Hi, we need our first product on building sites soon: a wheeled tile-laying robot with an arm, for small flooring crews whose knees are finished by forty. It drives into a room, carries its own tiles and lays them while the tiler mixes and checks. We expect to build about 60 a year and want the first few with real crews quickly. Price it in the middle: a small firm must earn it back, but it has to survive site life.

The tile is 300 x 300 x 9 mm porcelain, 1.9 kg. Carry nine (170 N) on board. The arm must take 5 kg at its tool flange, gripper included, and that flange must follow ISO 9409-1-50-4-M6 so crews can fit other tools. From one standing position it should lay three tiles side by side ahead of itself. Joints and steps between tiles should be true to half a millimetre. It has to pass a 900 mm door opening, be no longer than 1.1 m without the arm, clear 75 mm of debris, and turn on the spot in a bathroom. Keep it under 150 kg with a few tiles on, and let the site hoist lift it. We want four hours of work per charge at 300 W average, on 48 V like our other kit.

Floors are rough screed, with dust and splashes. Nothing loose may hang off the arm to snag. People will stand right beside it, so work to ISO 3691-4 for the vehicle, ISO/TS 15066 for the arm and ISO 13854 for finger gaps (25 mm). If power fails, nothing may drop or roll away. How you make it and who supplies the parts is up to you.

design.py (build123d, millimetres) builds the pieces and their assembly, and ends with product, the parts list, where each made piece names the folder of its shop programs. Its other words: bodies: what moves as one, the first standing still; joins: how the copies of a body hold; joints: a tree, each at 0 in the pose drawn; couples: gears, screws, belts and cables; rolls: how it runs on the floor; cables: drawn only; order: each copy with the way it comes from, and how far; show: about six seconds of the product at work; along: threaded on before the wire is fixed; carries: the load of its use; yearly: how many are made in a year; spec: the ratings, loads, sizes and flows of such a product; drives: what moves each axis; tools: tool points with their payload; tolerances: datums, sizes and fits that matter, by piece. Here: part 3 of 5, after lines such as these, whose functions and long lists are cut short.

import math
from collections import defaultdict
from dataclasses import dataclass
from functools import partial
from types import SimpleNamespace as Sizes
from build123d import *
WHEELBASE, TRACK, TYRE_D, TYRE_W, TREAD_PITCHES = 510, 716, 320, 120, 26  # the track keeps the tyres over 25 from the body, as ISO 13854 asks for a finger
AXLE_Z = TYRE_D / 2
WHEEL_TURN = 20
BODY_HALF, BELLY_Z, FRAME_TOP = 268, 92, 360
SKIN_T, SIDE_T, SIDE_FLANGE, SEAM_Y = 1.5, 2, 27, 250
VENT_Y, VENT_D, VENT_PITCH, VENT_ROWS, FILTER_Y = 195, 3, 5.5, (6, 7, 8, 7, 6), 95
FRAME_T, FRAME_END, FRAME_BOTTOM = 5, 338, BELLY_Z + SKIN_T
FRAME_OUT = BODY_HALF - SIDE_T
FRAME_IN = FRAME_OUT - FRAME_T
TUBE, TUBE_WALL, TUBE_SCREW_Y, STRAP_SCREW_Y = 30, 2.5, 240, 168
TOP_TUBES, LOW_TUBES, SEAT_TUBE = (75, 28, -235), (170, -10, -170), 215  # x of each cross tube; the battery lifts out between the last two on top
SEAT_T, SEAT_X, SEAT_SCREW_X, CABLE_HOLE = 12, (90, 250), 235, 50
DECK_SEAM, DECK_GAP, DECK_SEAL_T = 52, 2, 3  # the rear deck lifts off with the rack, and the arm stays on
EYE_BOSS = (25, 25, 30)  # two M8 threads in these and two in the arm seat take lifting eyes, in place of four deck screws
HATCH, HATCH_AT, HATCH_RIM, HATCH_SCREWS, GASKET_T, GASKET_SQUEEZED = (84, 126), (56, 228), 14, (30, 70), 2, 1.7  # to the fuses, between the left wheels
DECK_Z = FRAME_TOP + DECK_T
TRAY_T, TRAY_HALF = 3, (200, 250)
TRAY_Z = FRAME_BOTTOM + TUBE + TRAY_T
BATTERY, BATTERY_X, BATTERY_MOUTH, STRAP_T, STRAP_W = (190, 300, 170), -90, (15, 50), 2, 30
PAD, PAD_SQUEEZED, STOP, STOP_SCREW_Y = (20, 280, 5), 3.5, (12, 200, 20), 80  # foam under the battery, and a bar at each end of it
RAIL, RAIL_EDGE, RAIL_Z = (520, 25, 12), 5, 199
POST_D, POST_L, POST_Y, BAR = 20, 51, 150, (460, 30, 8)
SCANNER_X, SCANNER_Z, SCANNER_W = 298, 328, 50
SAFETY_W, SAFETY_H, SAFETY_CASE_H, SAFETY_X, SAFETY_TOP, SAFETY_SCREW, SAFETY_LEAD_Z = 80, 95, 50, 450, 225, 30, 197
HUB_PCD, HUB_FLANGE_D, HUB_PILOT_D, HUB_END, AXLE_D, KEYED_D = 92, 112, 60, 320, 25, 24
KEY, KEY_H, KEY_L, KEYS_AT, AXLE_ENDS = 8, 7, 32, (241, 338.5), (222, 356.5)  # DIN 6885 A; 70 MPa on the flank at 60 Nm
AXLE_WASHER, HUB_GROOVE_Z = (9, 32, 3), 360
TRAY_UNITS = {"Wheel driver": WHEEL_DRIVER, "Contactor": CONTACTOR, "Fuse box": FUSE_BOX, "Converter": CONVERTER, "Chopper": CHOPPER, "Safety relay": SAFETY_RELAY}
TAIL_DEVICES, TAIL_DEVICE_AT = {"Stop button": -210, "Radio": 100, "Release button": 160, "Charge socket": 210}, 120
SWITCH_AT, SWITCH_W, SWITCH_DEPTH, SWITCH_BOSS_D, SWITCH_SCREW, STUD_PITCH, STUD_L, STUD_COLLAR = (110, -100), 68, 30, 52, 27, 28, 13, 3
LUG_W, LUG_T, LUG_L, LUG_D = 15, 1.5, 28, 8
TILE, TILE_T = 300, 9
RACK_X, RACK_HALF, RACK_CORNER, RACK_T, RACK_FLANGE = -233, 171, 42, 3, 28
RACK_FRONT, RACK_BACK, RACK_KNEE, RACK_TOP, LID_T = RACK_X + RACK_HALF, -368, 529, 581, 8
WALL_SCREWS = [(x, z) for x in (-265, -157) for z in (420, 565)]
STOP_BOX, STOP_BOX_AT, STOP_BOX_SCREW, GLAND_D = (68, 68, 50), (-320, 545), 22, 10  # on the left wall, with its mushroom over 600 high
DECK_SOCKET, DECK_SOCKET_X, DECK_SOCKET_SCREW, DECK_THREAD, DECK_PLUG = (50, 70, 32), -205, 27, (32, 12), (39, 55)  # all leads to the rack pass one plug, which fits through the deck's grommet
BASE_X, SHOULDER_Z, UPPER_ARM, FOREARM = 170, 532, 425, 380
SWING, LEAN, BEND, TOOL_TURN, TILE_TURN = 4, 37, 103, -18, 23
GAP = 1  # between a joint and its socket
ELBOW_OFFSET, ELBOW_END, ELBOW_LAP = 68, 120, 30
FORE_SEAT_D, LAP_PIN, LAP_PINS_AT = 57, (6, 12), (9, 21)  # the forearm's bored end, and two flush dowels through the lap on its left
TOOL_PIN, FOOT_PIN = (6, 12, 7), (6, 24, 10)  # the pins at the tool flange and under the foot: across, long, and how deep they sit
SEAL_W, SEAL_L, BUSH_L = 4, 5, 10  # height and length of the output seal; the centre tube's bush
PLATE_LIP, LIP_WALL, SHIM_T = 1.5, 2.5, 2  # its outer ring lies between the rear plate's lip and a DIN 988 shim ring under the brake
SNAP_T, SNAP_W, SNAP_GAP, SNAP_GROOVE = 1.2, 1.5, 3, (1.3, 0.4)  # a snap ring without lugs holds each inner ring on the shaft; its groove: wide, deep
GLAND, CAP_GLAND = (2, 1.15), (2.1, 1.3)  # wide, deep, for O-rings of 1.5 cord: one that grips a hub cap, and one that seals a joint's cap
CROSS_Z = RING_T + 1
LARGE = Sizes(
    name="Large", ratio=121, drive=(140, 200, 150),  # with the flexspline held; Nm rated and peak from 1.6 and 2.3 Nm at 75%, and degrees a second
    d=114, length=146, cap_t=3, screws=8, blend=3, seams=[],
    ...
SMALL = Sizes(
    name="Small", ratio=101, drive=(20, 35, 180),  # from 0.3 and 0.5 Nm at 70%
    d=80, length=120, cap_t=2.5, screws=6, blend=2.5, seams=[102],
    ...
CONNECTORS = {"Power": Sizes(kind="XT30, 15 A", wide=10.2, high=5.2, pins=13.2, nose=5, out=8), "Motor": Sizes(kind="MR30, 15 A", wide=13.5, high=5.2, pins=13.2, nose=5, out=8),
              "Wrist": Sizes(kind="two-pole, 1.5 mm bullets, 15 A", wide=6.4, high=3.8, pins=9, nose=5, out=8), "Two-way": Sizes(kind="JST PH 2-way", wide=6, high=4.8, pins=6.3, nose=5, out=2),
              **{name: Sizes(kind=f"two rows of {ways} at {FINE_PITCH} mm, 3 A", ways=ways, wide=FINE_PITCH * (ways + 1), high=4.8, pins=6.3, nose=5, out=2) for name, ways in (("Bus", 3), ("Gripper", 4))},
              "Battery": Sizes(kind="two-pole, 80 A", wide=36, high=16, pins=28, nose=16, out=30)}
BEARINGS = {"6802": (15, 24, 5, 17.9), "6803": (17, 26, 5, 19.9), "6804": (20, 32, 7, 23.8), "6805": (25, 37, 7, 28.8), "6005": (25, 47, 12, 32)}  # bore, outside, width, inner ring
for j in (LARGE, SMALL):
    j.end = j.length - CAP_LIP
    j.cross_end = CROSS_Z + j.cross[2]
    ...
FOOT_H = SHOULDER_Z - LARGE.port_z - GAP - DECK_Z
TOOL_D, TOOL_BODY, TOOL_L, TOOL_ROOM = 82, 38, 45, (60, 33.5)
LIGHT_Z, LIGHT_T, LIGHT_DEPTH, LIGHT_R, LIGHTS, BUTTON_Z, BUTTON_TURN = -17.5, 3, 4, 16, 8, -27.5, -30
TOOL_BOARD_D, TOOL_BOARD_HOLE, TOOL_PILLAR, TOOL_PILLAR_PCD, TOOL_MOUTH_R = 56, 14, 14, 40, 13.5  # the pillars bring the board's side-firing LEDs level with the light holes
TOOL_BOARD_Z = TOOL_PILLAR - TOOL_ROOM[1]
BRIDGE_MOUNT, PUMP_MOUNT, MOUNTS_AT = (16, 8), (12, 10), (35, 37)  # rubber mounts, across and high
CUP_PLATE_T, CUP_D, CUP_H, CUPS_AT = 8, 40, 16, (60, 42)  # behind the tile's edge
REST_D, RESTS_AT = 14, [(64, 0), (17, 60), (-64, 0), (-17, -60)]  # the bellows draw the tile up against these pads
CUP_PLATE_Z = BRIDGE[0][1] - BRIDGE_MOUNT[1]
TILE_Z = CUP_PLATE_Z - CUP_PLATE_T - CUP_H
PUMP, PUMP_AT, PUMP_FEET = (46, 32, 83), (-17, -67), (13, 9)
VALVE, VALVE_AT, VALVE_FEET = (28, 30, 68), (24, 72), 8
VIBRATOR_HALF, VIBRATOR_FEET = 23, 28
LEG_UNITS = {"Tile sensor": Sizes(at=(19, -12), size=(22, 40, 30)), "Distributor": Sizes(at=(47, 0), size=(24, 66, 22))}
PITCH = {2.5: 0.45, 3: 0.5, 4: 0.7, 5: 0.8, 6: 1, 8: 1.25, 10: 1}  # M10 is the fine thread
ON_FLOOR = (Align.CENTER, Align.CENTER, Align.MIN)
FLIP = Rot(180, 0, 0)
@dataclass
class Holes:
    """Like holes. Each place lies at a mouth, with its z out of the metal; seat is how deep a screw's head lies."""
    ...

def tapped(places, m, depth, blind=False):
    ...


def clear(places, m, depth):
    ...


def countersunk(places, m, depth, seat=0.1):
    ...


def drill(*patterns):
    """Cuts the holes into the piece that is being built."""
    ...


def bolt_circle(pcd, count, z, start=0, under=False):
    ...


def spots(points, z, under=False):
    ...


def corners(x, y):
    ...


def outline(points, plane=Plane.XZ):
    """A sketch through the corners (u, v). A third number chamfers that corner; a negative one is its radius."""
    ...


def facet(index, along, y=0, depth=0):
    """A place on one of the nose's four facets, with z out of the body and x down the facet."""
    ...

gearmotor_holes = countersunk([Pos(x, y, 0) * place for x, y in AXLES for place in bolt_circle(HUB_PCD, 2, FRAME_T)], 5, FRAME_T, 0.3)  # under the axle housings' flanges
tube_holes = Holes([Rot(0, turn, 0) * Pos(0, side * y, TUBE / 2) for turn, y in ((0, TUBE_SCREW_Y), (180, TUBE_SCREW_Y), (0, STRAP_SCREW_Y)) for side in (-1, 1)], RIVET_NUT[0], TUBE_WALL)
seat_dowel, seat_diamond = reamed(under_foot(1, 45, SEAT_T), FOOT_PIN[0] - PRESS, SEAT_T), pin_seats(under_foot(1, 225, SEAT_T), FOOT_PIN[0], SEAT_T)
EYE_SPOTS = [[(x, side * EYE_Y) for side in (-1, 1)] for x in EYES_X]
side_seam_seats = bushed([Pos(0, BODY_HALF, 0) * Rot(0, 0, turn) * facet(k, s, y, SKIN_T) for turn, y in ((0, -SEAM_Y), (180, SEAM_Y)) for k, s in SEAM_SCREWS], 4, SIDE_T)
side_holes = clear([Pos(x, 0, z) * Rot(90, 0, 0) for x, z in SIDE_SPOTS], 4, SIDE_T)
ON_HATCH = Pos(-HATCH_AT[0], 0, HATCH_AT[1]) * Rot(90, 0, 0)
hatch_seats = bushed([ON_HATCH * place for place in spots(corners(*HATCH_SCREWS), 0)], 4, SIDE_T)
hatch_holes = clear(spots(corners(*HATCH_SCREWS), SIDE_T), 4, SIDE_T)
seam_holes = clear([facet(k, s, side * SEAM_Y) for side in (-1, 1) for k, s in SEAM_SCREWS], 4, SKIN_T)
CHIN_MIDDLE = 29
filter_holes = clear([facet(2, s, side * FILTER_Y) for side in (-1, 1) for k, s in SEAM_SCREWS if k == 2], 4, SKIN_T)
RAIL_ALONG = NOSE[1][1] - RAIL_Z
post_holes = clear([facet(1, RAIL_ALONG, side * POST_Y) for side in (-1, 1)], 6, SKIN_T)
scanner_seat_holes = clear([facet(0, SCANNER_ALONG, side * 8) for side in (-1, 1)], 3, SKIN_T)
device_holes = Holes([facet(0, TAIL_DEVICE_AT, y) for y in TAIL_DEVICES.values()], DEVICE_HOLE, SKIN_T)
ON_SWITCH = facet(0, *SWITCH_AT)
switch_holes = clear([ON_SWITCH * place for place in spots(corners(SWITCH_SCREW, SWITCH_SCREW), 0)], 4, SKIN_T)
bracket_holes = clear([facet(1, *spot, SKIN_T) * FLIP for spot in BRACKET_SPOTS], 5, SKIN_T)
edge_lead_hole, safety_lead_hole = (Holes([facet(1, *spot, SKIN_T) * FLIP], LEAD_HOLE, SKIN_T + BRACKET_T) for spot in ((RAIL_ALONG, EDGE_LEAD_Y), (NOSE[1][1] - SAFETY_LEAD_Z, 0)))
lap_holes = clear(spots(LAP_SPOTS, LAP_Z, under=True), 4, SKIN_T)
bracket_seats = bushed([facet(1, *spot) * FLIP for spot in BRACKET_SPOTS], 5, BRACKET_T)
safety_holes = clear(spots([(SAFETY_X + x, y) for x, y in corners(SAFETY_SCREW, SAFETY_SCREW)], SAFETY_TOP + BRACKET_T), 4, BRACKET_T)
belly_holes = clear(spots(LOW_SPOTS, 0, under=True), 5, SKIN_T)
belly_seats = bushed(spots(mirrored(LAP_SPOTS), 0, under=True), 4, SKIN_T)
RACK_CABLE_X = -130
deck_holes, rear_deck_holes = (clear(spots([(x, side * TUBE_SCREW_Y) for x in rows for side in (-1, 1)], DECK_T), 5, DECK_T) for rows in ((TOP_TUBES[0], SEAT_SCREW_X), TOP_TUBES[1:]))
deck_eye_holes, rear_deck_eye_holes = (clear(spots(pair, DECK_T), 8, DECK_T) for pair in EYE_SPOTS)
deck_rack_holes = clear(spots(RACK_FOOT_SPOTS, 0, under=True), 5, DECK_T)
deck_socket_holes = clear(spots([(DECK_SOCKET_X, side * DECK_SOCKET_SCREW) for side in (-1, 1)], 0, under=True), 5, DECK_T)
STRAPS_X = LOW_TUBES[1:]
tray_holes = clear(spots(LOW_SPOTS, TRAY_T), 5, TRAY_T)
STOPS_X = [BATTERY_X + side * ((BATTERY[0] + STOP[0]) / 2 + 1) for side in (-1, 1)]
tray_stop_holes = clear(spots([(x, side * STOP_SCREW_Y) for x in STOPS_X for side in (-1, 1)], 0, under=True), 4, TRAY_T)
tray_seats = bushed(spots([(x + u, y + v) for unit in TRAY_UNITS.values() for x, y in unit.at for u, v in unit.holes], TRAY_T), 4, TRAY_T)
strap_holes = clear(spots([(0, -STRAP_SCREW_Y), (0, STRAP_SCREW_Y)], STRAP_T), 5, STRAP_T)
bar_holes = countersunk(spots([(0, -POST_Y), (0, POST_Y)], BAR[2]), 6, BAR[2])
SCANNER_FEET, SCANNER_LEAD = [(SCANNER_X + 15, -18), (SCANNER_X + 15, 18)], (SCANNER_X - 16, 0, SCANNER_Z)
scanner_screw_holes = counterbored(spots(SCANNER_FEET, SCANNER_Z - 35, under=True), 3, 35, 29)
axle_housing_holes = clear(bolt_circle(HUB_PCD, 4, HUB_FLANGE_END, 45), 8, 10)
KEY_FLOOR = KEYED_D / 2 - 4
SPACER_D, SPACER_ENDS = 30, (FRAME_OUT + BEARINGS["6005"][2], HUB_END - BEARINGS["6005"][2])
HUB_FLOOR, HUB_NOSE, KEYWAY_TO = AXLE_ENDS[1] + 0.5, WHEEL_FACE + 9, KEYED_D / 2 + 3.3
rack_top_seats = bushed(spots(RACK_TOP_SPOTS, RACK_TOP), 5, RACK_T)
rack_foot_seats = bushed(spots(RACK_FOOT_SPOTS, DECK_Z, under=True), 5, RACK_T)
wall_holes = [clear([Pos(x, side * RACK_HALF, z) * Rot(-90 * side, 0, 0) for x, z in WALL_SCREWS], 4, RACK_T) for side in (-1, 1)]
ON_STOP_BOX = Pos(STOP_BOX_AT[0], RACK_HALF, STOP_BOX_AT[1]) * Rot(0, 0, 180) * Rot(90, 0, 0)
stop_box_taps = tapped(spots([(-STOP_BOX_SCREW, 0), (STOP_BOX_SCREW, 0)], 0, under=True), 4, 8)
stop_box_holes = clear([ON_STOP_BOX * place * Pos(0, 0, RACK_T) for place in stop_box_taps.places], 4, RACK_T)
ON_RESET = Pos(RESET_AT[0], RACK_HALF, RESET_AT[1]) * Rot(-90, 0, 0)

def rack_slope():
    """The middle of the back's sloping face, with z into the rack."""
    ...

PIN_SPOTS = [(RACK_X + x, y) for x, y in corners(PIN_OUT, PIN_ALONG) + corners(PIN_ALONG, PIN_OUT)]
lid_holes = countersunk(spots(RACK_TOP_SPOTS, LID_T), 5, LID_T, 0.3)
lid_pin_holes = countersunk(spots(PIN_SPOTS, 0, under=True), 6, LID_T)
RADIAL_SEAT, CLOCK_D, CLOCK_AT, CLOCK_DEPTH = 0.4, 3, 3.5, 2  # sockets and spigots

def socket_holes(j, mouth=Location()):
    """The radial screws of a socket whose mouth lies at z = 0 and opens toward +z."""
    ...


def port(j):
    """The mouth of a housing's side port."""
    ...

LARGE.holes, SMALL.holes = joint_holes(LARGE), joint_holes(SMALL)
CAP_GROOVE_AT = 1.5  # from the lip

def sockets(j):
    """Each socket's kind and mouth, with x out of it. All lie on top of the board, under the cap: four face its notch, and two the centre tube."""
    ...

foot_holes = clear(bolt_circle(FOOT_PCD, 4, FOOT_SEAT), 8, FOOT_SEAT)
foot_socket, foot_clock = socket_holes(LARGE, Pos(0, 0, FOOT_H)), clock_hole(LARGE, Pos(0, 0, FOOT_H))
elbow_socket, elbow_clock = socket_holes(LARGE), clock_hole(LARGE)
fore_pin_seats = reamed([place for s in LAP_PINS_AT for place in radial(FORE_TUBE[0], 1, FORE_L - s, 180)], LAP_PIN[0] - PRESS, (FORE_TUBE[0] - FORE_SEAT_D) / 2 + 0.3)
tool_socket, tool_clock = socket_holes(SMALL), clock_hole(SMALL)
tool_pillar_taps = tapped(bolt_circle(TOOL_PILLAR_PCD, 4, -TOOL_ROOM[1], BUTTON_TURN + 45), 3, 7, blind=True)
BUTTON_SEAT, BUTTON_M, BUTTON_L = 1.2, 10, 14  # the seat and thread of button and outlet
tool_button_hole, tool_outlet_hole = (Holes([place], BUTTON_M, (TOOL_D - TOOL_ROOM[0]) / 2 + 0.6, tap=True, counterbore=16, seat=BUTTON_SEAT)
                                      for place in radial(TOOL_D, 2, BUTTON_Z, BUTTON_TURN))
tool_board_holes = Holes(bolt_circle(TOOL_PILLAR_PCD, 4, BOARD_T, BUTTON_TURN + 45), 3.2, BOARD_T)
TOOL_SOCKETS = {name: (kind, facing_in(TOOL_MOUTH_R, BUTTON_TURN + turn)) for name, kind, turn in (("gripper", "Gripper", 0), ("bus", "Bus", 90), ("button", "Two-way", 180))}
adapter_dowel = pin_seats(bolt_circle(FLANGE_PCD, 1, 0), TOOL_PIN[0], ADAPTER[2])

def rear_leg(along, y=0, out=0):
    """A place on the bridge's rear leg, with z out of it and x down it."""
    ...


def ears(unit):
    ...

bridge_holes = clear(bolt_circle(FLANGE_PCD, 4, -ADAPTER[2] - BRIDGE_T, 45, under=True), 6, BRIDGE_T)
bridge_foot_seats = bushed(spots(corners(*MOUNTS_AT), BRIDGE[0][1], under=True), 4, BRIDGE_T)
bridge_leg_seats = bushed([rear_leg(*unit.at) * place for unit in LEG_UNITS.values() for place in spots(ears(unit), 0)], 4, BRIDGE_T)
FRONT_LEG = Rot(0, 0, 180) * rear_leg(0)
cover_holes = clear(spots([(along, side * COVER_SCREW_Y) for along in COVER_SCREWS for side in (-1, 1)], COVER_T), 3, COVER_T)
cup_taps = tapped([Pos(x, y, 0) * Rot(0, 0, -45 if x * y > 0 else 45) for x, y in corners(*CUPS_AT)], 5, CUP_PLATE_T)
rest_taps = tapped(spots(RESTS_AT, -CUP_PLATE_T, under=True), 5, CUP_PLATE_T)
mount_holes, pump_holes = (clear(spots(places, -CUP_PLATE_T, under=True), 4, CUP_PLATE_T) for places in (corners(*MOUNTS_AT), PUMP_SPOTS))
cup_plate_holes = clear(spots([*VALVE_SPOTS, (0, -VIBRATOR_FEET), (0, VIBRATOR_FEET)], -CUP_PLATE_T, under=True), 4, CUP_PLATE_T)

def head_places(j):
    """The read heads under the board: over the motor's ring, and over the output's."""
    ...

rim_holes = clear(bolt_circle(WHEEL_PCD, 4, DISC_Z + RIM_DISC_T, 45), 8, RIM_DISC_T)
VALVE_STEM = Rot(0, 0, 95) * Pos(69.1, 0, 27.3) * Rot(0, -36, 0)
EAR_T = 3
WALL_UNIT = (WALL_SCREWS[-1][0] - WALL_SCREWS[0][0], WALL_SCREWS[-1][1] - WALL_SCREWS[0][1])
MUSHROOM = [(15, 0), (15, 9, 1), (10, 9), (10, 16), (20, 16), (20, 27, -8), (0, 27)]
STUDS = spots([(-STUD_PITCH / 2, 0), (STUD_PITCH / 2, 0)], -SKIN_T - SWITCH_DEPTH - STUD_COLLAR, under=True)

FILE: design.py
def make_stop_box():
    """A stop button on top of its own case, whose gland passes through the wall behind."""
    _, high, deep = STOP_BOX
    with BuildPart() as box:
        with BuildSketch():
            RectangleRounded(*STOP_BOX[:2], 6)
        extrude(amount=deep)
        Cylinder(GLAND_D / 2, 10, align=(Align.CENTER, Align.CENTER, Align.MAX))
        top = Plane((0, high / 2, deep / 2), x_dir=(1, 0, 0), z_dir=(0, 0, 1))
        revolve(outline([(0, 0), *MUSHROOM], top), Axis(top.origin, top.y_dir))
        drill(stop_box_taps)
    return box.part


def make_panel_nut():
    with BuildPart() as nut:
        with BuildSketch():
            RegularPolygon(13.5, 6, major_radius=False)
            Circle(11, mode=Mode.SUBTRACT)
        extrude(amount=5)
    return nut.part


FILTER_T = 6
filter_taps = tapped([facet(2, CHIN_MIDDLE, 0, SKIN_T).inverse() * place * Pos(0, 0, -SKIN_T) for place in filter_holes.places], 4, FILTER_T)


def make_dust_filter():
    with BuildPart() as frame:
        with BuildSketch():
            RectangleRounded(42, 2 * VENT_Y + 60, 4)
        extrude(amount=-FILTER_T)
        with BuildSketch(), GridLocations(0, VENT_Y, 1, 3):
            RectangleRounded(30, 50, 4)
        extrude(amount=1.5 - FILTER_T, mode=Mode.SUBTRACT)
        drill(filter_taps)
    return frame.part


scanner_taps = tapped(spots([(x - SCANNER_X, y) for x, y in SCANNER_FEET], 0, under=True), 3, 6)


def make_scanner():
    with BuildPart() as scanner:
        with BuildSketch():
            RectangleRounded(SCANNER_W, SCANNER_W, 4)
        extrude(amount=38)
        revolve(outline([(0, 38), (22.5, 38), (22.5, 41), (21.5, 41), (20, 62), (20.5, 62), (20.5, 72, -3), (0, 72)]), Axis.Z)
        with Locations((-2, -SCANNER_W / 2, 19)):
            Box(30, 1, 22, mode=Mode.SUBTRACT)
        drill(scanner_taps, Holes([Pos(SCANNER_W / 2, 15, 15) * Rot(0, 90, 0)], 3, 0.5))  # its status lamp
    return scanner.part


safety_taps = tapped(spots(corners(SAFETY_SCREW, SAFETY_SCREW), 0, under=True), 4, 12)


def make_safety_scanner():
    case, r = SAFETY_CASE_H, SAFETY_W / 2
    with BuildPart() as scanner:
        with BuildSketch():
            RectangleRounded(SAFETY_W, SAFETY_W, 6)
        extrude(amount=case)
        revolve(outline([(0, case), (r - 3, case), (r - 3, case + 4), (r - 9, case + 4), (r - 4, case + 30), (r - 2, case + 30), (r - 2, SAFETY_H, -4), (0, SAFETY_H)]), Axis.Z)
        drill(safety_taps)
    return scanner.part


# ---------------------------------------------------------------- on the tool
BUTTON_STEM = [(0, -BUTTON_L), (BUTTON_M / 2, -BUTTON_L, 0.4), (BUTTON_M / 2, 0)]


def make_teach_button():
    with BuildPart() as button:
        revolve(outline([*BUTTON_STEM, (7.5, 0), (7.5, 2.5, 0.8), (5.5, 2.5), (5.5, 1.5), (4.5, 1.5), (4.5, 3, -1), (0, 3)]), Axis.Z)
    return button.part


OUTLET_RIM, OUTLET_NOSE, TOOL_PLUG_END = 2.5, 9.5, (17, 22)  # the M8 outlet's flange and thread; how far out and down the angled plug's lead leaves


def make_tool_outlet():
    with BuildPart() as outlet:
        revolve(outline([*BUTTON_STEM, (6.5, 0), (6.5, OUTLET_RIM, 0.5), (4, OUTLET_RIM), (4, OUTLET_NOSE, 0.4), (0, OUTLET_NOSE)]), Axis.Z)
    return outlet.part


def make_tool_plug():  # its knurled nut turns, and the keyed angle behind it does not; both are drawn as one
    start, (out, down) = OUTLET_RIM + 1.5, TOOL_PLUG_END
    with BuildPart() as plug:
        revolve(outline([(4, start), (5.5, start, 0.3), (5.5, start + 7, 0.3), (5, start + 7), (5, out + 5, -1.5), (0, out + 5), (0, OUTLET_NOSE), (4, OUTLET_NOSE)]), Axis.Z)
        with BuildSketch(Plane.YZ), Locations((0, out)):
            Circle(4)
        extrude(amount=down)
    return plug.part


def mount_tap(size):
    return tapped([Pos(0, 0, size[1])], 4, 6)


def make_rubber_mount(size):
    with BuildPart() as mount:
        revolve(outline([(0, -6), (2, -6, 0.4), (2, 0), (size[0] / 2, 0), (size[0] / 2, size[1]), (0, size[1])]), Axis.Z)
        drill(mount_tap(size))
    return mount.part


def make_rest_pad():
    with BuildPart() as pad:
        revolve(outline([(0, -6), (2.5, -6, 0.4), (2.5, 0), (REST_D / 2, 0), (REST_D / 2, CUP_H, -1), (0, CUP_H)]), Axis.Z)
    return pad.part


def make_leg_unit(name):
    """A sealed case with two screw ears. The sensor looks out and down, across the tile's rear edge: a lens between two line lasers."""
    unit = LEG_UNITS[name]
    high, wide, deep = unit.size
    with BuildPart() as case:
        for width, depth in ((wide + 20, EAR_T), (wide, deep)):
            with BuildSketch():
                RectangleRounded(high, width, 3)
            extrude(amount=depth)
        if name == "Tile sensor":
            window = Pos(high / 2 - 6, 0, deep - 6) * Rot(0, 45, 0)
            with Locations(window):
                Box(deep, wide, deep, align=ON_FLOOR, mode=Mode.SUBTRACT)
            drill(Holes([window], 11, 1), Holes([window * Pos(0, side * 13, 0) for side in (-1, 1)], 6, 1))
        drill(clear(spots(ears(unit), EAR_T), 4, EAR_T))
    return case.part


PORT_STUD, HOSE_D, HOSE_Z, TEE_HALF = 3.5, 4, 5.5, 10
FEED, RING_Y = (-33, 74, 20), 64  # on the cup plate: the corner of the hose from pump to valve, and where the cups' ring of hose meets the valve


def make_suction_cup():  # as it stands under vacuum; it is 20 high when free
    r = CUP_D / 2
    with BuildPart() as cup:
        revolve(outline([(1.2, PORT_STUD), (2.5, PORT_STUD, 0.3), (2.5, 0), (7, 0), (7, -4), (15, -6, -1), (11, -10, -1), (r, 1 - CUP_H), (r, -CUP_H), (r - 3, -CUP_H), (8, -11), (1.2, -11)]), Axis.Z)
    return cup.part


def make_hose_fitting():
    with BuildPart() as fitting:
        revolve(outline([(0, -PORT_STUD), (2.5, -PORT_STUD, 0.3), (2.5, 0), (5.5, 0), (5.5, 12, 0.8), (4.5, 12), (4.5, 17, 0.8), (0, 17)]), Axis.Z)
        with Locations((0, 0, HOSE_Z)):
            Cylinder(4, 2 * TEE_HALF, rotation=(0, 90, 0))
            Cylinder(2, 2 * TEE_HALF, rotation=(0, 90, 0), mode=Mode.SUBTRACT)
            Cylinder(1.2, HOSE_Z + PORT_STUD, align=(Align.CENTER, Align.CENTER, Align.MAX), mode=Mode.SUBTRACT)
    return fitting.part


pump_taps = tapped(spots(corners(*PUMP_FEET), 0, under=True), 4, 8)
PUMP_LAMP = Pos(0, -PUMP[1] / 2, 47) * Rot(90, 0, 0)


def make_pump():
    with BuildPart() as pump:
        Box(*PUMP, align=ON_FLOOR)
        fillet(pump.edges().filter_by(Axis.Z), 6)
        fillet(pump.faces().filter_by(Axis.Z).edges(), 2)
        drill(pump_taps, Holes([Pos(0, 0, 22) * PUMP_LAMP, Pos(FEED[0] - PUMP_AT[0], PUMP[1] / 2, FEED[2] - PUMP_MOUNT[1]) * Rot(-90, 0, 0)], HOSE_D, 3))
        on_side = lambda y, z: Pos(PUMP[0] / 2, y, z) * Rot(0, 90, 0)
        drill(Holes([on_side(2, 20), on_side(2, 46)], 9, 2), Holes([on_side(8.5, 38)], 3, 1))  # exhaust, filter plug and a case screw
        with BuildSketch(Plane.XZ.offset(PUMP[1] / 2 - 8)), Locations((0, PUMP[2] / 2)):  # the seam of its front cover
            Rectangle(PUMP[0] + 2, PUMP[2] + 2)
            RectangleRounded(PUMP[0] - 1, PUMP[2] - 1, 2, mode=Mode.SUBTRACT)
        extrude(amount=0.8, mode=Mode.SUBTRACT)
    return pump.part


def make_pump_lamp():
    with BuildPart() as lamp:
        revolve(outline([(0, 0), (8, 0), (8, 1.2, 0.6), (0, 1.2)]), Axis.Z)
    return lamp.part


valve_taps = tapped(spots([(-VALVE_FEET, 0), (VALVE_FEET, 0)], 0, under=True), 4, 10)
MANIFOLD_H = 36


def make_manifold():
    with BuildPart() as block:
        Box(VALVE[0], VALVE[1] - 8, MANIFOLD_H, align=ON_FLOOR)
        ports = [(-1, *FEED[1:]), (-1, RING_Y, HOSE_Z), (1, RING_Y, HOSE_Z)]
        drill(valve_taps, Holes([Pos(side * VALVE[0] / 2, y - VALVE_AT[1], z) * Rot(0, 90 * side, 0) for side, y, z in ports], HOSE_D, 3))
    return block.part


def make_vent_valve():
    with BuildPart() as valve:
        Box(*VALVE[:2], VALVE[2] - MANIFOLD_H, align=ON_FLOOR)
        fillet(valve.edges(), 2)
        drill(Holes([Pos(VALVE[0] / 2, -VALVE[1] / 4, 22) * Rot(0, 90, 0)], 4, 1))  # its override screw
    return valve.part


vibrator_taps = tapped(spots([(0, -VIBRATOR_FEET), (0, VIBRATOR_FEET)], 0, under=True), 4, 10)


def make_vibrator():
    half = VIBRATOR_HALF
    with BuildPart() as vibrator:
        extrude(outline([(-half, 0), (half, 0), (half, 36, -6), (18, 62, -10), (-18, 62, -10), (-half, 36, -6)]), 38, both=True)
        with BuildSketch(Plane.XZ), Locations((0, 32)):
            Circle(19)
        extrude(amount=43, both=True)
        drill(vibrator_taps)
    return vibrator.part


def make_tile():
    with BuildPart() as tile:
        Box(TILE, TILE, TILE_T, align=ON_FLOOR)
    return tile.part


# ================================================================ where every copy goes, and in what order
PLACES, BODIES, JOINS, JOINTS, COUPLES, DRIVES = defaultdict(list), defaultdict(list), [], [], [], []
UP, DOWN, FORE, AFT, LEFT, RIGHT = (0, 0, 1), (0, 0, -1), (1, 0, 0), (-1, 0, 0), (0, 1, 0), (0, -1, 0)
HERE = Location()


def point(frame, *at):
    return [round(v, 3) for v in (frame * Pos(*at or (0, 0, 0))).position]


def way(frame, direction=UP):
    return [round(b - a, 5) for a, b in zip(frame.position, (frame * Pos(*direction)).position)]


def copy_of(piece, body, place):
    PLACES[piece].append(place)
    BODIES[body].append(name := f"{piece}-{len(PLACES[piece])}")
    return name


def join(kind, a, *others):
    JOINS.extend([a, b, kind] for b in others)

class Bench:
    """One group of the order of assembly; its directions are those of its frame."""

    def __init__(self, name, body, frame=HERE):
        self.name, self.body, self.frame, self.steps = name, body, frame, []

    def step(self, names, side, travel=200):
        if not self.steps:
            self.steps.append({"put": names})
        elif isinstance(side[0], (list, tuple)):
            self.steps.append({"put": names, "path": [way(self.frame, move) for move in side]})
        else:
            self.steps.append({"put": names, "from": way(self.frame, side), "travel": travel})

    def put(self, piece, side=UP, at=HERE, body=None, travel=200):
        name = copy_of(piece, body or self.body, self.frame * at)
        self.step([name], side, travel)
        return name

    def unit(self, side, at, *parts, travel=200):
        """The parts (piece, body) of one bought unit, in one step."""
        names = [copy_of(piece, body or self.body, self.frame * at * (own[0] if own else HERE)) for piece, body, *own in parts]
        self.step(names, side, travel)
        return names

    def screws(self, piece, holes, at=HERE, body=None, path=None):
        """A screw, pin or fitting in each hole, from the hole's mouth, or along a path where it is roofed in."""
        by_way, names = defaultdict(list), []
        for mouth in holes.places:
            place = self.frame * at * mouth * Pos(0, 0, -holes.seat)
            names.append(copy_of(piece, body or self.body, place))
            by_way[tuple(way(place))].append(names[-1])
        for side, group in by_way.items():
            moves = {"path": [way(self.frame, move) for move in path]} if path else {"from": list(side), "travel": 32 + round(holes.seat)}
            self.steps.append({"put": group, **moves})
        return names

    def band(self, piece, over):
        name = copy_of(piece, self.body, self.frame)
        self.steps.append({"put": [name], "in_place": "opened"})  # it waits stretched on the neighbour while the screws go in, and is then slid back
        join("press", name, over)

    def sockets(self, mouths, board):
        """Solders the sockets to a board, and gives each one's kind, mouth and copy."""
        fitted = {lead: (kind, self.frame * mouth, self.put(f"{kind} socket", UP, mouth, travel=20)) for lead, (kind, mouth) in mouths.items()}
        join("solder", board, *[name for _, _, name in fitted.values()])
        return fitted

    def plug(self, kind, mouth, socket):
        """Lays a lead's plug down before its socket, and pushes it in."""
        name = copy_of(f"{kind} plug", self.body, mouth)
        self.steps.append({"put": [name], "path": [way(mouth, (CONNECTORS[kind].nose + 0.2, 0, 0)), way(mouth, (0, 0, 100))]})
        join("press", name, socket)

    def bushes(self, m, holes, owner, at=HERE, flange=False, channel=False):
        """Sets a rivet bush in each hole, from behind the sheet; under an inward flange it comes round the edge, and in a channel from the nearer end."""
        by_way = defaultdict(list)
        for mouth in holes.places:
            place = self.frame * at * mouth
            path = [way(place, (0, 0, -12))] + [(0, -math.copysign(40, place.position.Y), 0), way(place, (0, 0, 40))] * flange
            path += [way(self.frame, (0, math.copysign(40, mouth.position.Y), 0))] * channel
            by_way[tuple(map(tuple, path))].append(copy_of(f"Rivet bush M{m}x{holes.depth}", self.body, place))
        for path, group in by_way.items():
            self.steps.append({"put": group, "path": [list(move) for move in path]})
            join("press", owner, *group)  # and riveted

    def diamond_pins(self, j, seats, owner):
        """Presses the pins in with their lands along the bolt circle, so that the pilot alone centres what goes over them."""
        d, _, depth = j.pin
        join("press", owner, *self.screws(diamond(j.pin), Holes(seats.places, d, 0, seat=depth)))

    def clock(self, j, hole, owner):
        """Presses the clocking dowel into a socket, to 0.5 under its outside."""
        length = (j.port_d - j.spigot_d) // 2 + 1
        join("press", owner, *self.screws(f"Dowel {CLOCK_D}x{length}", Holes(hole.places, CLOCK_D, 0, seat=length + 0.5)))

    def take(self, group, side=UP, travel=200):
        self.steps.append({"group": group.name, "steps": group.steps})
        first = len(self.steps) == 1
        self.step(["@" + group.name], side, travel)
        if first:
            self.steps[-1] = {"put": ["@" + group.name]}


def screw(kind, size):
    return f"{kind} screw M{size[0]}x{size[1]}"


def diamond(size):
    return f"Diamond pin {size[0]}x{size[1]}"


main = Bench("robot", "carrier")


# ---------------------------------------------------------------- frame and tray
def build_frame():
    upright = Rot(90, 0, 0)
    right = main.put("Frame side", at=Pos(0, -FRAME_IN, 0) * upright)
    places = [Pos(x, 0, FRAME_BOTTOM + TUBE / 2) for x in LOW_TUBES] + [Pos(x, 0, FRAME_TOP - TUBE / 2) for x in TOP_TUBES] + [Pos(SEAT_TUBE, 0, FRAME_TOP - SEAT_T - TUBE / 2)]
    tubes = [main.put("Cross tube", LEFT, place, travel=600) for place in places]
    seat = main.put("Arm seat", UP, Pos(0, 0, FRAME_TOP - SEAT_T))
    left = main.put("Frame side", LEFT, Pos(0, FRAME_IN, 0) * Rot(0, 0, 180) * upright)
    for side in (right, left):  # MAG fillet welds inside the frame; none on the faces that deck and belly lie on
        join("weld", side, *tubes, seat)
    join("weld", seat, tubes[len(LOW_TUBES)], tubes[-1])
    for side, place in zip((right, left), spots(EYE_SPOTS[1], FRAME_TOP - EYE_BOSS[2])):
        join("weld", main.put("Lifting boss", UP, place), side, tubes[-2])
    for tube, place, count in zip(tubes, places, (4, 6, 6, 2, 2, 2)):  # for tray and belly, straps, decks
        join("crimp", tube, *main.screws("Rivet nut", Holes(tube_holes.places[:count], 5, 0), place))
    for pin, hole in (("Dowel 6x24", seat_dowel), (diamond(FOOT_PIN), seat_diamond)):
        join("press", seat, *main.screws(pin, Holes(hole.places, FOOT_PIN[0], 0, seat=FOOT_PIN[2]), Pos(0, 0, FRAME_TOP - SEAT_T)))

    tray = Bench("tray", "carrier", Pos(0, 0, TRAY_Z))
    plate = tray.put("Tray", at=Pos(0, 0, -TRAY_T))
    tray.bushes(4, tray_seats, plate, Pos(0, 0, -TRAY_T))
    for stop_x, pad_x in zip(STOPS_X, STRAPS_X):
        tray.put("Battery stop", UP, Pos(stop_x, 0, 0))
        join("glue", tray.put("Battery pad", UP, Pos(pad_x, 0, 0)), plate)
    tray.screws("Button screw M4x12", tray_stop_holes, Pos(0, 0, -TRAY_T))
    for name, unit in TRAY_UNITS.items():
        for x, y in unit.at:
            tray.put(name, UP, Pos(x, y, 0))
            tray.screws("Button screw M4x8", clear(spots(unit.holes, EAR_T), 4, EAR_T), Pos(x, y, 0))
    main.take(tray, [(0, 0, 4), (620, 0, 0)])
    main.screws("Button screw M5x12", tray_holes, Pos(0, 0, TRAY_Z - TRAY_T), path=[(0, 0, 80), (620, 0, 0)])


# ---------------------------------------------------------------- wheels
WHEELS = {f"{end} {side} wheel": Pos(x * WHEELBASE / 2, 0, AXLE_Z) * Rot(-90 * y, 0, 0) * Rot(0, 0, 90 + 90 * y)
          for end, x in (("front", 1), ("rear", -1)) for side, y in (("right", -1), ("left", 1))}
TYRES = []


def build_wheels():
    turned = Rot(0, 0, WHEEL_TURN + 45)
    for body, frame in WHEELS.items():
        parts = [copy_of("Gearmotor", "carrier", frame), copy_of("Gearmotor output", body, frame * turned)]
        main.step(parts, [way(frame, (0, 0, -4)), (math.copysign(220, frame.position.X), 0, 0)])
        main.screws("Flat screw M5x16", countersunk(bolt_circle(HUB_PCD, 2, FRAME_OUT), 5, FRAME_T, gearmotor_holes.seat), frame)
        JOINTS.append({"name": body, "type": "hinge", "on": "carrier", "moves": body, "at": point(frame, 0, 0, TRACK / 2), "axis": [0, 1, 0]})
        DRIVES.append({"joint": body, "by": parts, "rated": 32, "peak": 60, "speed": 360, "brake": True})  # 0.8 Nm x 50 x 0.8; the driver limits the motor to 1.5 Nm
    for piece, turn, side in (("Side panel", 0, RIGHT), ("Hatch panel", 180, LEFT)):
        place = Rot(0, 0, turn) * Pos(0, -BODY_HALF, 0)
        panel = Bench(piece.lower(), "carrier", place)
        sheet = panel.put(piece)
        panel.bushes(4, side_seam_seats, sheet)
        if piece == "Hatch panel":
            shut = ON_HATCH * Pos(0, 0, GASKET_SQUEEZED)
            panel.bushes(4, hatch_seats, sheet)
            join("glue", panel.put("Hatch gasket", way(shut), ON_HATCH, travel=30), sheet)
            panel.put("Hatch", way(shut), shut, travel=30)
            panel.screws("Button screw M4x12", hatch_holes, shut)
        main.take(panel, side)
        main.screws("Button screw M4x8", side_holes, place)
    for body, frame in WHEELS.items():
        unit = Bench(body + " axle", body, frame)
        shell = unit.put("Axle housing", body="carrier")
        bearing = ("Bearing 6005 outer", "carrier"), ("Bearing 6005 inner", body)
        rings = [unit.unit(DOWN, Pos(0, 0, FRAME_OUT), *bearing)]
        unit.put("Bearing spacer")
        rings.append(unit.unit(UP, Pos(0, 0, SPACER_ENDS[1]), *bearing))
        axle = unit.put("Axle", DOWN, turned)
        for z in KEYS_AT:
            unit.put("Key", way(turned, FORE), turned * Pos(KEY_FLOOR, 0, z), travel=30)
        main.take(unit, way(frame), 150)
        main.screws("Cap screw M8x25", axle_housing_holes, frame)
        wheel = Bench("", body, frame * turned)
        wheel.steps = main.steps
        wheel.put("Wheel hub")
        grip = wheel.put("Hub O-ring", at=Pos(0, 0, HUB_GROOVE_Z + GLAND[0] / 2))
        wheel.put("Axle washer", at=Pos(0, 0, HUB_FLOOR))
        wheel.screws("Button screw M8x16", clear([Pos(0, 0, HUB_FLOOR + AXLE_WASHER[2])], 8, AXLE_WASHER[2]))
        middle = Pos(0, 0, TRACK / 2)
        TYRES.append([body, wheel.unit(UP, middle, ("Tyre", body), ("Rim", body), ("Tyre valve", body, Rot(0, 0, 90 * ("rear" in body)) * VALVE_STEM))[0]])
        wheel.screws("Wheel bolt", rim_holes, middle)
        join("press", wheel.put("Hub cap"), grip)
        join("press", shell, *[outer for outer, _ in rings])
        join("press", axle, *[inner for _, inner in rings])


# ---------------------------------------------------------------- covers, deck and rack
def fit_filter(end):
    end.put("Dust filter", way(facet(2, 0), DOWN), facet(2, CHIN_MIDDLE, 0, SKIN_T), travel=30)
    end.screws("Button screw M4x8", filter_holes)


def fit_device(bench, name, mouth, t):
    bench.put(name, way(mouth), mouth)
    bench.put("Panel nut", way(mouth, DOWN), mouth * Pos(0, 0, -t) * FLIP, travel=45)


def close_end(end):
    """Nose or tail goes onto the side panels' flanges and under the belly's end."""
    main.take(end, way(end.frame * Rot(0, 11, 0), FORE), 250)
    for holes in (seam_holes, lap_holes):
        main.screws("Button screw M4x8", holes, end.frame)


ON_TAIL, ON_POSTS = Rot(0, 0, 180), facet(1, RAIL_ALONG, 0, -RAIL[2] - POST_L)


def build_body():
    belly = Bench("belly", "carrier", Pos(0, 0, BELLY_Z))
    belly.bushes(4, belly_seats, belly.put("Belly"))
    main.take(belly, DOWN, 60)
    main.screws("Button screw M5x12", belly_holes, belly.frame)

    nose, eye, front = Bench("nose", "carrier"), Bench("scanner", "carrier"), facet(1, RAIL_ALONG)
    sheet = nose.put("Nose")
    fit_filter(nose)
    eye.put("Scanner seat")
    eye.put("Scanner", UP, Pos(SCANNER_X, 0, SCANNER_Z))
    eye.screws("Cap screw M3x10", scanner_screw_holes)
    nose.take(eye, way(facet(0, 0)))
    nose.screws("Tapping screw", clear([place * Pos(0, 0, -SKIN_T) * FLIP for place in scanner_seat_holes.places], 3, 0))
    nose.put("Nose rail", FORE, front)
    for side in (-1, 1):
        nose.put("Bumper post", FORE, front * Pos(0, side * POST_Y, RAIL[2]))
    nose.screws("Cap screw M6x25", clear([place * Pos(0, 0, -SKIN_T) * FLIP for place in post_holes.places], 6, 0))
    join("press", sheet, *nose.screws("Panel grommet", edge_lead_hole))
    bar = nose.put("Bumper bar", FORE, ON_POSTS)
    nose.screws("Flat screw M6x20", bar_holes, ON_POSTS)
    join("glue", nose.put("Safety edge", FORE, ON_POSTS * Pos(0, 0, BAR[2])), bar, nose.put("Bumper foam", FORE, ON_POSTS))
    close_end(nose)

    tail, guard = Bench("tail", "carrier", ON_TAIL), Bench("safety scanner", "carrier", ON_TAIL)
    sheet = tail.put("Tail")
    fit_filter(tail)
    guard.bushes(5, bracket_seats, guard.put("Scanner bracket"))
    guard.put("Safety scanner", DOWN, Pos(SAFETY_X, 0, SAFETY_TOP) * FLIP, travel=80)
    guard.screws("Button screw M4x12", safety_holes)
    tail.take(guard, FORE)
    tail.screws("Button screw M5x12", bracket_holes)
    join("press", sheet, *tail.screws("Panel grommet", safety_lead_hole))
    tail.put("Main switch", way(ON_SWITCH, DOWN), ON_SWITCH, travel=30)
    tail.screws("Button screw M4x8", switch_holes)
    for stud in STUDS:
        tail.put("Cable lug", way(ON_SWITCH, DOWN), ON_SWITCH * stud, travel=30)
        tail.put("Stud nut", way(ON_SWITCH, DOWN), ON_SWITCH * stud * Pos(0, 0, LUG_T), travel=30)
    for name, mouth in zip(TAIL_DEVICES, device_holes.places):
        fit_device(tail, name, mouth, SKIN_T)
    close_end(tail)
    deck = Bench("deck", "carrier", Pos(0, 0, FRAME_TOP))
    join("glue", deck.put("Deck"), deck.put("Deck seal", AFT, Pos(DECK_SEAM + (DECK_GAP - DECK_SEAL_T) / 2, 0, 0), travel=20))
    main.take(deck, UP)
    main.screws("Button screw M5x16", deck_holes, deck.frame)
    main.screws("Button screw M8x16", deck_eye_holes, deck.frame)


ON_BATTERY = Pos(BATTERY_X, 0, TRAY_Z + PAD_SQUEEZED)
BATTERY_SOCKET = Pos(*BATTERY_MOUTH, BATTERY[2])


def build_rack():
    """The battery goes in from above, and the rear deck with its rack closes over it. With the lid off and the deck plug unscrewed, it lifts clear again."""
    _, socket = main.unit(UP, ON_BATTERY, ("Battery", None), ("Battery socket", None, BATTERY_SOCKET), travel=300)
    for x in STRAPS_X:
        main.put("Battery strap", UP, Pos(x, 0, TRAY_Z), travel=300)
        main.screws("Button screw M5x16", strap_holes, Pos(x, 0, TRAY_Z))
    main.plug("Battery", ON_BATTERY * BATTERY_SOCKET, socket)

    deck, rack, lid = Bench("rear deck", "carrier"), Bench("rack", "carrier"), Bench("lid", "carrier", Pos(0, 0, RACK_TOP))
    shell = rack.put("Rack shell")
    back = rack.put("Rack back", AFT)
    join("weld", shell, back)  # TIG along both corners
    for seats in (rack_top_seats, rack_foot_seats):
        rack.bushes(5, seats, shell, flange=True)
    join("glue", rack.put("Filter mat", UP, rack_slope().offset(RACK_T).location), back)
    rack.put("Stop box", LEFT, ON_STOP_BOX)
    rack.screws("Button screw M4x8", stop_box_holes, path=[(0, -50, 0), (0, 0, 100)])
    fit_device(rack, "Reset button", ON_RESET, RACK_T)
    for name, side, holes in zip(("Arm controller", "Computer"), (-1, 1), wall_holes):
        middle = Pos(WALL_SCREWS[0][0] + WALL_UNIT[0] / 2, side * (RACK_HALF - RACK_T), WALL_SCREWS[0][1] + WALL_UNIT[1] / 2)
        rack.put(name, [(0, -side * 30, 0), (0, 0, 200)], middle * Rot(90 * side, 0, 0))
        rack.screws("Button screw M4x8", holes)
    join("press", deck.put("Rear deck", at=Pos(0, 0, FRAME_TOP)), deck.put("Deck grommet", UP, Pos(RACK_CABLE_X, 0, DECK_Z)))
    deck.put("Deck socket", UP, Pos(DECK_SOCKET_X, 0, DECK_Z))
    deck.screws("Button screw M5x12", deck_socket_holes, Pos(0, 0, FRAME_TOP))
    deck.take(rack)
    deck.screws("Button screw M5x12", deck_rack_holes, Pos(0, 0, FRAME_TOP))
    main.take(deck, UP)
    main.screws("Button screw M5x16", rear_deck_holes, Pos(0, 0, FRAME_TOP))
    main.screws("Button screw M8x16", rear_deck_eye_holes, Pos(0, 0, FRAME_TOP))
    main.put("Deck plug", UP, Pos(DECK_SOCKET_X, 0, DECK_Z + DECK_SOCKET[2]))
    lid.put("Rack lid")
    for place in spots(PIN_SPOTS, LID_T):
        lid.put("Guide pin", UP, place)
    lid.screws("Flat screw M6x20", lid_pin_holes)
    main.take(lid, UP)
    main.screws("Flat screw M5x16", lid_holes, lid.frame)

    under = "Rack lid-1"
    for k in range(2):
        tile = main.put("Tile", UP, Pos(RACK_X, 0, RACK_TOP + LID_T + k * TILE_T), travel=100)
        join("rests", tile, under)
        under = tile


# ---------------------------------------------------------------- the arm's frames
def seated(mouth):
    """Where a joint's output lies when its spigot is in that socket."""
    return mouth * Pos(0, 0, GAP)


OUT1 = seated(Pos(BASE_X, 0, DECK_Z + FOOT_H))
BOX1 = OUT1 * Rot(0, 0, SWING - 90)
OUT2 = seated(BOX1 * port(LARGE))
BOX2 = OUT2 * Rot(0, 0, 180 - LEAN)
BOX3 = BOX2 * Pos(UPPER_ARM, 0, 0) * Rot(0, 0, 180)
OUT3 = BOX3 * Rot(0, 0, 180 - BEND)
BOX4 = OUT3 * Pos(FOREARM, 0, SMALL.port_z - GAP - ELBOW_OFFSET) * Rot(0, 180, 0)
OUT4 = BOX4 * Rot(0, 0, 270 - LEAN - BEND)
BOX5 = OUT4 * seated(port(SMALL)).inverse()
OUT5 = BOX5 * Rot(0, 0, 90)
BOX6 = OUT5 * seated(port(SMALL)).inverse()
OUT6 = BOX6 * Rot(0, 0, 180 + TOOL_TURN)
TOOL = OUT6 * Pos(0, 0, -GAP)
FLANGE = TOOL * Pos(0, 0, -TOOL_L)

# No axis has a hard stop: the controller limits each to its range, and keeps the arm off the carrier, the rack and itself.
# The arm is a collaborative one (ISO/TS 15066) and works in no scanner's field: it is held to 100 N, and to a monitored standstill while tiles are loaded.
AXES = {
    "base": Sizes(j=LARGE, box=BOX1, box_link="turret", out=OUT1, out_link="carrier", range=[-175 - SWING, 175 - SWING]),
    "shoulder": Sizes(j=LARGE, box=BOX2, box_link="upper arm", out=OUT2, out_link="turret", range=[LEAN - 175, LEAN + 175]),
    "elbow": Sizes(j=LARGE, box=BOX3, box_link="upper arm", out=OUT3, out_link="forearm", range=[BEND - 160, BEND + 160]),
    "wrist pitch": Sizes(j=SMALL, box=BOX4, box_link="forearm", out=OUT4, out_link="wrist", range=[-175, 175]),
    "wrist turn": Sizes(j=SMALL, box=BOX5, box_link="wrist", out=OUT5, out_link="hand", range=[-175, 175]),
    "tool roll": Sizes(j=SMALL, box=BOX6, box_link="hand", out=OUT6, out_link="tool", range=[-360, 360])}
LINKS = ["carrier", "turret", "upper arm", "forearm", "wrist", "hand", "tool"]


def build_joint(name):
    """One joint, from output flange to board, with the leads through its centre tube. Its cap goes on once the arm is wired."""
    axis = AXES[name]
    j, fixed, output, fast = axis.j, axis.box_link, axis.out_link, name + " rotor"
    a = lambda piece: f"{j.name} {piece}"
    bearing = lambda size, outer: ((f"Bearing {size} outer", outer), (f"Bearing {size} inner", fast))
    joint, rotor, hub, board = Bench(name, fixed, axis.box), Bench(fast, fast, axis.box), Bench(name + " hub", output, axis.out), Bench(name + " board", fixed, axis.box * Pos(0, 0, j.board_z))
    turned = axis.box.inverse() * axis.out

    shaft = rotor.put(a("rotor shaft"))
    magnets = rotor.put(a("rotor"))
    plate = Bench(name + " plate", fixed, axis.box)
    plate.put(a("rear plate"))
    _, rear_inner = plate.unit(UP, Pos(0, 0, j.rear_z), *bearing(j.rear, fixed))
    rotor.take(plate, UP)  # both rotor bearings are pressed on by their inner rings, with the shaft's other end on the anvil; their outer rings slide in
    rotor.put(f"Snap ring {BEARINGS[j.rear][0]}", UP, Pos(0, 0, j.rear_end))
    bush = rotor.put(a("bush"), at=Pos(0, 0, j.shaft_end - BUSH_L))

    body = hub.put(a("output hub"))
    for seats in (j.holes.flange_pin_seats, j.holes.spline_pin_seats):
        hub.diamond_pins(j, seats, body)
    tube = hub.put(a("centre tube"))
    hub.put(a("wave washer"), at=Pos(0, 0, j.front_z))
    spline = hub.put(a("circular spline"))
    hub.screws(screw("Cap", j.spline_screw), j.holes.spline)
    hub.unit(DOWN, HERE, (a("output bearing outer"), fixed), (a("output bearing inner"), output))  # slides on and in; clamp ring and flange hold its rings

    pcb = board.put(a("driver board"))
    join("solder", pcb, *[board.put("Encoder head", DOWN, place) for place in head_places(j)])
    axis.sockets = board.sockets(sockets(j), pcb)

    axis.shell = joint.put(a("housing"))
    joint.clock(j, j.holes.clock, axis.shell)
    joint.diamond_pins(j, j.holes.cup_pin_seats, axis.shell)
    input_seal = joint.put(a("input seal"), at=Pos(0, 0, j.bulkhead[1] - j.input_seal[1]))
    stator = joint.put(a("stator"))
    cup = joint.put(a("flexspline"), DOWN)
    joint.screws(screw("Cap", j.cup_screw), j.holes.cup)
    joint.take(rotor, UP)
    joint.screws(f"Spacer M3x{j.pillar}", j.holes.plate)
    wave = joint.put(a("wave generator"), DOWN, body=fast)
    _, front_inner = joint.unit(DOWN, Pos(0, 0, j.front_z), *bearing(j.front, output))
    joint.put(f"Snap ring {BEARINGS[j.front][0]}", DOWN, Pos(0, 0, j.front_z - SNAP_T), fast)
    joint.take(hub, DOWN)
    clamp = joint.put(a("clamp ring"), DOWN)
    joint.screws(screw("Cap", j.clamp), j.holes.clamp)
    output_seal = joint.put(a("output seal"), DOWN, Pos(0, 0, 0.5))
    joint.put(a("output flange"), DOWN, turned, output)
    joint.screws(screw("Cap", j.flange), j.holes.flange, turned, output)
    joint.put(a("shim ring"))  # picked so that the brake leaves the outer ring no play
    joint.unit(UP, HERE, (a("brake"), fixed), (a("brake disc"), fast))
    joint.screws(screw("Cap", j.brake_screw), j.holes.brake)
    join("glue", joint.put(a("motor encoder"), body=fast), shaft)  # both rings with retaining compound of medium strength, which lets go when warmed
    join("glue", joint.put(a("output encoder"), at=turned, body=output), tube)
    join("press", joint.put(a("grommet"), UP, Pos(0, 0, j.encoder_z), output), tube)  # after the bus lead and then the power lead are pushed up the tube
    join("press", joint.put(a("grommet"), DOWN, FLIP, output), body)
    joint.take(board, UP)
    joint.screws("Button screw M3x6", j.holes.board, Pos(0, 0, j.board_z))
    for lead in ("motor", "brake", "bus on", "power on")[:3 if output == "tool" else 4]:
        joint.plug(*axis.sockets[lead])

    join("glue", shaft, magnets)
    join("glue", axis.shell, stator)
    join("glue", body, tube)  # retaining compound with activator, cured in a jig that holds the tube on the hub's axis
    join("press", shaft, rear_inner, front_inner, bush)
    join("press", axis.shell, input_seal)
    join("press", clamp, output_seal)

    box_moves = LINKS.index(fixed) > LINKS.index(output)
    hinge = {"type": "hinge", "axis": way(axis.box)}
    JOINTS.append({"name": name, "on": output if box_moves else fixed, "moves": fixed if box_moves else output, "at": point(axis.box, 0, 0, CROSS_Z + j.cross[2] / 2), "range": axis.range, **hinge})
    JOINTS.append({"name": fast, "on": fixed, "moves": fast, "at": point(axis.box, 0, 0, j.rear_z), **hinge})
    COUPLES.append({"follows": fast, "drive": name, "ratio": -j.ratio if box_moves else j.ratio, "between": [wave, cup if box_moves else spline], "unit": True})
    rated, peak, speed = j.drive
    DRIVES.append({"joint": name, "by": [stator, magnets], "rated": rated, "peak": peak, "speed": speed, "brake": True})
    return joint


def close_joint(name):
    """Plugs in the two leads that have come through the port, and fits the cap."""
    axis = AXES[name]
    j, back, lid = axis.j, Bench("", axis.box_link, axis.box), Bench(name + " cap", axis.box_link, axis.box)
    back.steps = main.steps
    for lead in ("bus", "power"):
        back.plug(*axis.sockets[lead])
    lid.put(f"{j.name} cap")
    lid.put(f"{j.name} O-ring", DOWN, Pos(0, 0, j.end - CAP_GROOVE_AT - CAP_GLAND[0] / 2))  # greased
    back.take(lid, UP, 60)
    back.screws("Flat screw M3x8", j.holes.cap)  # sealing screws, as they lie behind the O-ring; the ring under each head is left off


def close_socket(j, mouth, link, owner, cover):
    """Screws a spigot into its socket, and lays the band over the screws."""
    seam = Bench("", link, mouth)
    seam.steps = main.steps
    seam.screws(screw("Flat", j.radial), socket_holes(j))
    seam.band(cover, owner)


def build_arm():
    base = Bench("foot", "carrier", Pos(BASE_X, 0, DECK_Z))
    foot = base.put("Foot")
    base.clock(LARGE, foot_clock, foot)
    main.take(base, UP)
    main.screws("Cap screw M8x25", foot_holes, Pos(BASE_X, 0, DECK_Z))
    main.take(build_joint("base"), UP, 60)
    close_socket(LARGE, OUT1 * Pos(0, 0, -GAP), "carrier", foot, "Large band")
    main.take(build_joint("shoulder"), way(OUT2), 60)
    close_socket(LARGE, BOX1 * port(LARGE), "turret", AXES["base"].shell, "Large band")
    main.put("Upper arm", way(BOX2, FORE), BOX2 * port(LARGE), "upper arm", 60)
    close_socket(LARGE, BOX2 * port(LARGE), "upper arm", AXES["shoulder"].shell, "Large collar")  # the screw that faces the base is tightened with a short key
    main.take(build_joint("elbow"), way(BOX2, FORE), 60)
    close_socket(LARGE, BOX3 * port(LARGE), "upper arm", AXES["elbow"].shell, "Large collar")
    forearm = Bench("forearm", "forearm", OUT3 * Pos(0, 0, -GAP))
    elbow = forearm.put("Elbow")
    forearm.clock(LARGE, elbow_clock, elbow)
    on_lap = forearm.frame.inverse() * BOX4 * port(SMALL)
    tube = forearm.put("Forearm", FORE, on_lap)
    join("glue", tube, elbow)  # epoxy, cured in a jig that clocks the tube by its slot; both dowel holes are then drilled and reamed through tube and spigot together
    pins = Holes(fore_pin_seats.places, LAP_PIN[0], 0, seat=LAP_PIN[1] + 0.3)  # they hold the elbow's and the wrist's axes parallel, and the wrist if the bond fails
    dowels = forearm.screws("Dowel {}x{}".format(*LAP_PIN), pins, on_lap)
    for owner in (tube, elbow):
        join("press", owner, *dowels)
    main.take(forearm, way(OUT3, DOWN), 60)
    close_socket(LARGE, forearm.frame, "forearm", elbow, "Elbow band")
    main.take(build_joint("wrist pitch"), way(OUT3, FORE), 60)
    close_socket(SMALL, BOX4 * port(SMALL), "forearm", AXES["wrist pitch"].shell, "Small collar")
    main.take(build_joint("wrist turn"), way(OUT4, DOWN), 60)
    close_socket(SMALL, BOX5 * port(SMALL), "wrist", AXES["wrist turn"].shell, "Small band")
    main.take(build_joint("tool roll"), way(OUT5, DOWN), 60)
    close_socket(SMALL, BOX6 * port(SMALL), "hand", AXES["tool roll"].shell, "Small band")

    end = Bench("tool end", "tool", TOOL)
    shell = end.put("Tool housing")
    end.clock(SMALL, tool_clock, shell)
    for place in bolt_circle(0, LIGHTS, LIGHT_Z - LIGHT_T / 2):
        join("glue", end.put("Light guide", way(place, FORE), place, travel=20), shell)
    end.screws("Teach button", tool_button_hole)
    end.screws("Tool outlet", tool_outlet_hole)
    end.screws(f"Spacer M3x{TOOL_PILLAR}", tool_pillar_taps)
    on_pillars = Pos(0, 0, TOOL_BOARD_Z)
    board = Bench("tool board", "tool", TOOL * on_pillars)
    fitted = board.sockets(TOOL_SOCKETS, board.put("Tool board"))
    end.take(board, UP)
    end.screws("Button screw M3x6", tool_board_holes, on_pillars)
    for socket in fitted.values():  # the bus lead is drawn out of the wrist for this, and back as the tool end goes on
        end.plug(*socket)
    main.take(end, DOWN, 60)
    close_socket(SMALL, TOOL, "tool", shell, "Tool band")
    for name in AXES:
        close_joint(name)


ON_OUTLET = TOOL * tool_outlet_hole.places[0] * Pos(0, 0, -BUTTON_SEAT)

def build_gripper():
    top = Bench("adapter", "tool", FLANGE)
    join("press", top.put("Adapter"), top.put(diamond(TOOL_PIN), UP, adapter_dowel.places[0] * Pos(0, 0, -TOOL_PIN[2])))
    main.take(top, DOWN, 40)
    hanger = Bench("bridge", "tool", FLANGE)
    bridge = hanger.put("Bridge")
    hanger.bushes(4, bridge_foot_seats, bridge, channel=True)
    hanger.bushes(4, bridge_leg_seats, bridge)
    for name, unit in LEG_UNITS.items():
        hanger.put(name, way(rear_leg(0)), rear_leg(*unit.at), travel=40)
        hanger.screws("Button screw M4x8", clear(spots(ears(unit), EAR_T), 4, EAR_T), rear_leg(*unit.at))
    hanger.put("Bridge cover", way(FRONT_LEG), FRONT_LEG, travel=40)
    hanger.screws("Button screw M3x6", cover_holes, FRONT_LEG)
    main.take(hanger, DOWN, 40)
    main.screws("Cap screw M6x25", bridge_holes, FLANGE, "tool")
    main.screws("Bridge mount", bridge_foot_seats, FLANGE, "tool")
    main.put("Tool plug", way(ON_OUTLET), ON_OUTLET, "tool", 30)

    cups = Bench("cup plate", "tool", FLANGE * Pos(0, 0, CUP_PLATE_Z))
    cups.put("Cup plate")
    cups.screws("Hose fitting", cup_taps)
    pump = Bench("pump", "tool", cups.frame * Pos(*PUMP_AT, PUMP_MOUNT[1]))
    pump.unit(UP, HERE, ("Vacuum pump", None), ("Pump lamp", None, PUMP_LAMP))
    pump.screws("Rubber mount", pump_taps)
    cups.take(pump, UP)
    cups.unit(UP, Pos(*VALVE_AT, 0), ("Valve manifold", None), ("Vent valve", None, Pos(0, 0, MANIFOLD_H)))
    cups.put("Vibrator")
    cups.screws("Button screw M4x12", pump_holes)
    cups.screws("Button screw M4x16", cup_plate_holes)
    cups.screws("Rest pad", rest_taps)
    cups.unit(DOWN, Pos(0, 0, -CUP_PLATE_T), *[("Suction cup", None, place) for place in cup_taps.places])
    main.take(cups, DOWN, 110)
    main.screws("Button screw M4x12", mount_holes, cups.frame, "tool")

    main.put("Tile", DOWN, FLANGE * Pos(0, 0, TILE_Z - TILE_T) * Rot(0, 0, TILE_TURN), "tool", 40)  # vacuum holds it, 220 N against 19; it is listed with the tool


build_frame()
build_wheels()
build_body()
build_arm()
build_gripper()
build_rack()


# ================================================================ pieces: what each is made of, or what it is bought as
BLUE, DARK_BLUE, SILVER, GREY = "#0f62f0 paint", "#101c9c paint", "#c4c6ca paint", "#8f949a rubber"
ALU, SHEET_ALU, CAST_ALU, PLATE_STEEL, SHEET_STEEL = "aluminium 6061-T6", "aluminium 5052-H32", "aluminium A356", "mild steel S235", "steel DC01"


def made(material, finish, folder=None, **more):
    return {"material": material, "finish": finish, "folder": folder, **more}


def bought(name, finish, grams, material="steel", holes=None, male=None, studs=(), **more):
    threads = [{"male": False, "d": h.d, "pitch": PITCH[h.d], "from": point(p), "to": point(p, 0, 0, -h.depth)} for h in (holes if isinstance(holes, tuple) else [holes]) if h for p in h.places]
    threads += [{"male": True, "d": 8, "pitch": PITCH[8], "from": point(p), "to": point(p, 0, 0, STUD_L)} for p in studs]
    if male:
        d, pitch, z0, z1 = male
        threads.append({"male": True, "d": d, "pitch": pitch, "from": [0, 0, z0], "to": [0, 0, z1]})
    return {"bought": name, "finish": finish, "grams": grams, "material": material, **({"threads": threads} if threads else {}), **more}


def joint_pieces(j):
    large, g = j is LARGE, j.grams
    gear = f"strain wave gear set size {25 if large else 17}, ratio {j.ratio - 1}, high torque, wide bore"
    motor = "frameless servo motor 48 V " + ("500 W 1.6 Nm 12.6 A, 85 x 26" if large else "145 W 0.5 Nm 5 A, 50 x 22")
    cross = "crossed-roller bearing {} x {} x {}".format(*j.cross)
    brake = f"spring-applied disc brake 48 V {2 if large else 0.4} Nm"
    pieces = {
        "housing": made(CAST_ALU, DARK_BLUE, inside="aluminium"), "clamp ring": made(ALU, DARK_BLUE), "cap": made(ALU, DARK_BLUE),
        "output hub": made(ALU, "aluminium"), "output flange": made(ALU, "aluminium"), "rear plate": made(ALU, "aluminium"),
        "rotor shaft": made("alloy steel 42CrMo4", "steel"), "centre tube": made("stainless steel 304", "stainless steel"),
        "driver board": made("FR4", "green plastic"), "band": made("rubber EPDM", "#101c9c rubber"), "collar": made("rubber EPDM", GREY),
        "circular spline": bought(gear, "blackened steel", g["spline"]), "flexspline": bought(gear, "steel", g["cup"]), "wave generator": bought(gear, "steel", g["wave"]),
        "stator": bought(motor, "copper", g["stator"]), "rotor": bought(motor, "dark grey steel", g["rotor"]),
        "output bearing outer": bought(cross, "steel", g["cross"] * 0.55), "output bearing inner": bought(cross, "steel", g["cross"] * 0.45),
        "brake": bought(brake, "zinc steel", g["brake"] * 0.85), "brake disc": bought(brake, "dark grey steel", g["brake"] * 0.15),
        "motor encoder": bought(f"magnetic encoder ring {j.encoder[0]} on its hub, 17 bit", "black plastic", 2 * g["encoder"], "aluminium"),
        "output encoder": bought(f"magnetic absolute encoder ring {j.encoder[1] - 2}, 19 bit", "black plastic", g["encoder"] / 2),
        "input seal": bought(f"radial shaft seal {j.land_d} x {j.input_seal[0]} x {j.input_seal[1]}", "black rubber", 2, "rubber NBR"),
        "output seal": bought(f"radial shaft seal {j.neck_d} x {j.neck_d + 2 * SEAL_W} x {SEAL_L}", "black rubber", 6, "rubber NBR"),
        "bush": bought(f"PTFE-lined steel bush {j.tube[0]} x {j.shaft_bore} x {BUSH_L}", "steel", 3),
        "wave washer": bought(f"wave washer for a {BEARINGS[j.front][1]} mm bearing, {j.washer_t} thick, {j.preload} N as fitted", "blackened steel", 0.6 if large else 0.4, "spring steel", flexible=True),
        "shim ring": bought(f"shim ring DIN 988 {j.shim[0]} x {j.shim[1]} x {SHIM_T}", "steel", 10 if large else 5),
        "grommet": bought(f"slit cable grommet for a {j.tube[1]} mm bore", "black rubber", 0.3, "rubber EPDM"),
        "O-ring": {"bought": f"ORING {j.room_d - 2 * CAP_GLAND[1]:g}x1.5"}}
    return {f"{j.name} {name}": piece for name, piece in pieces.items()}
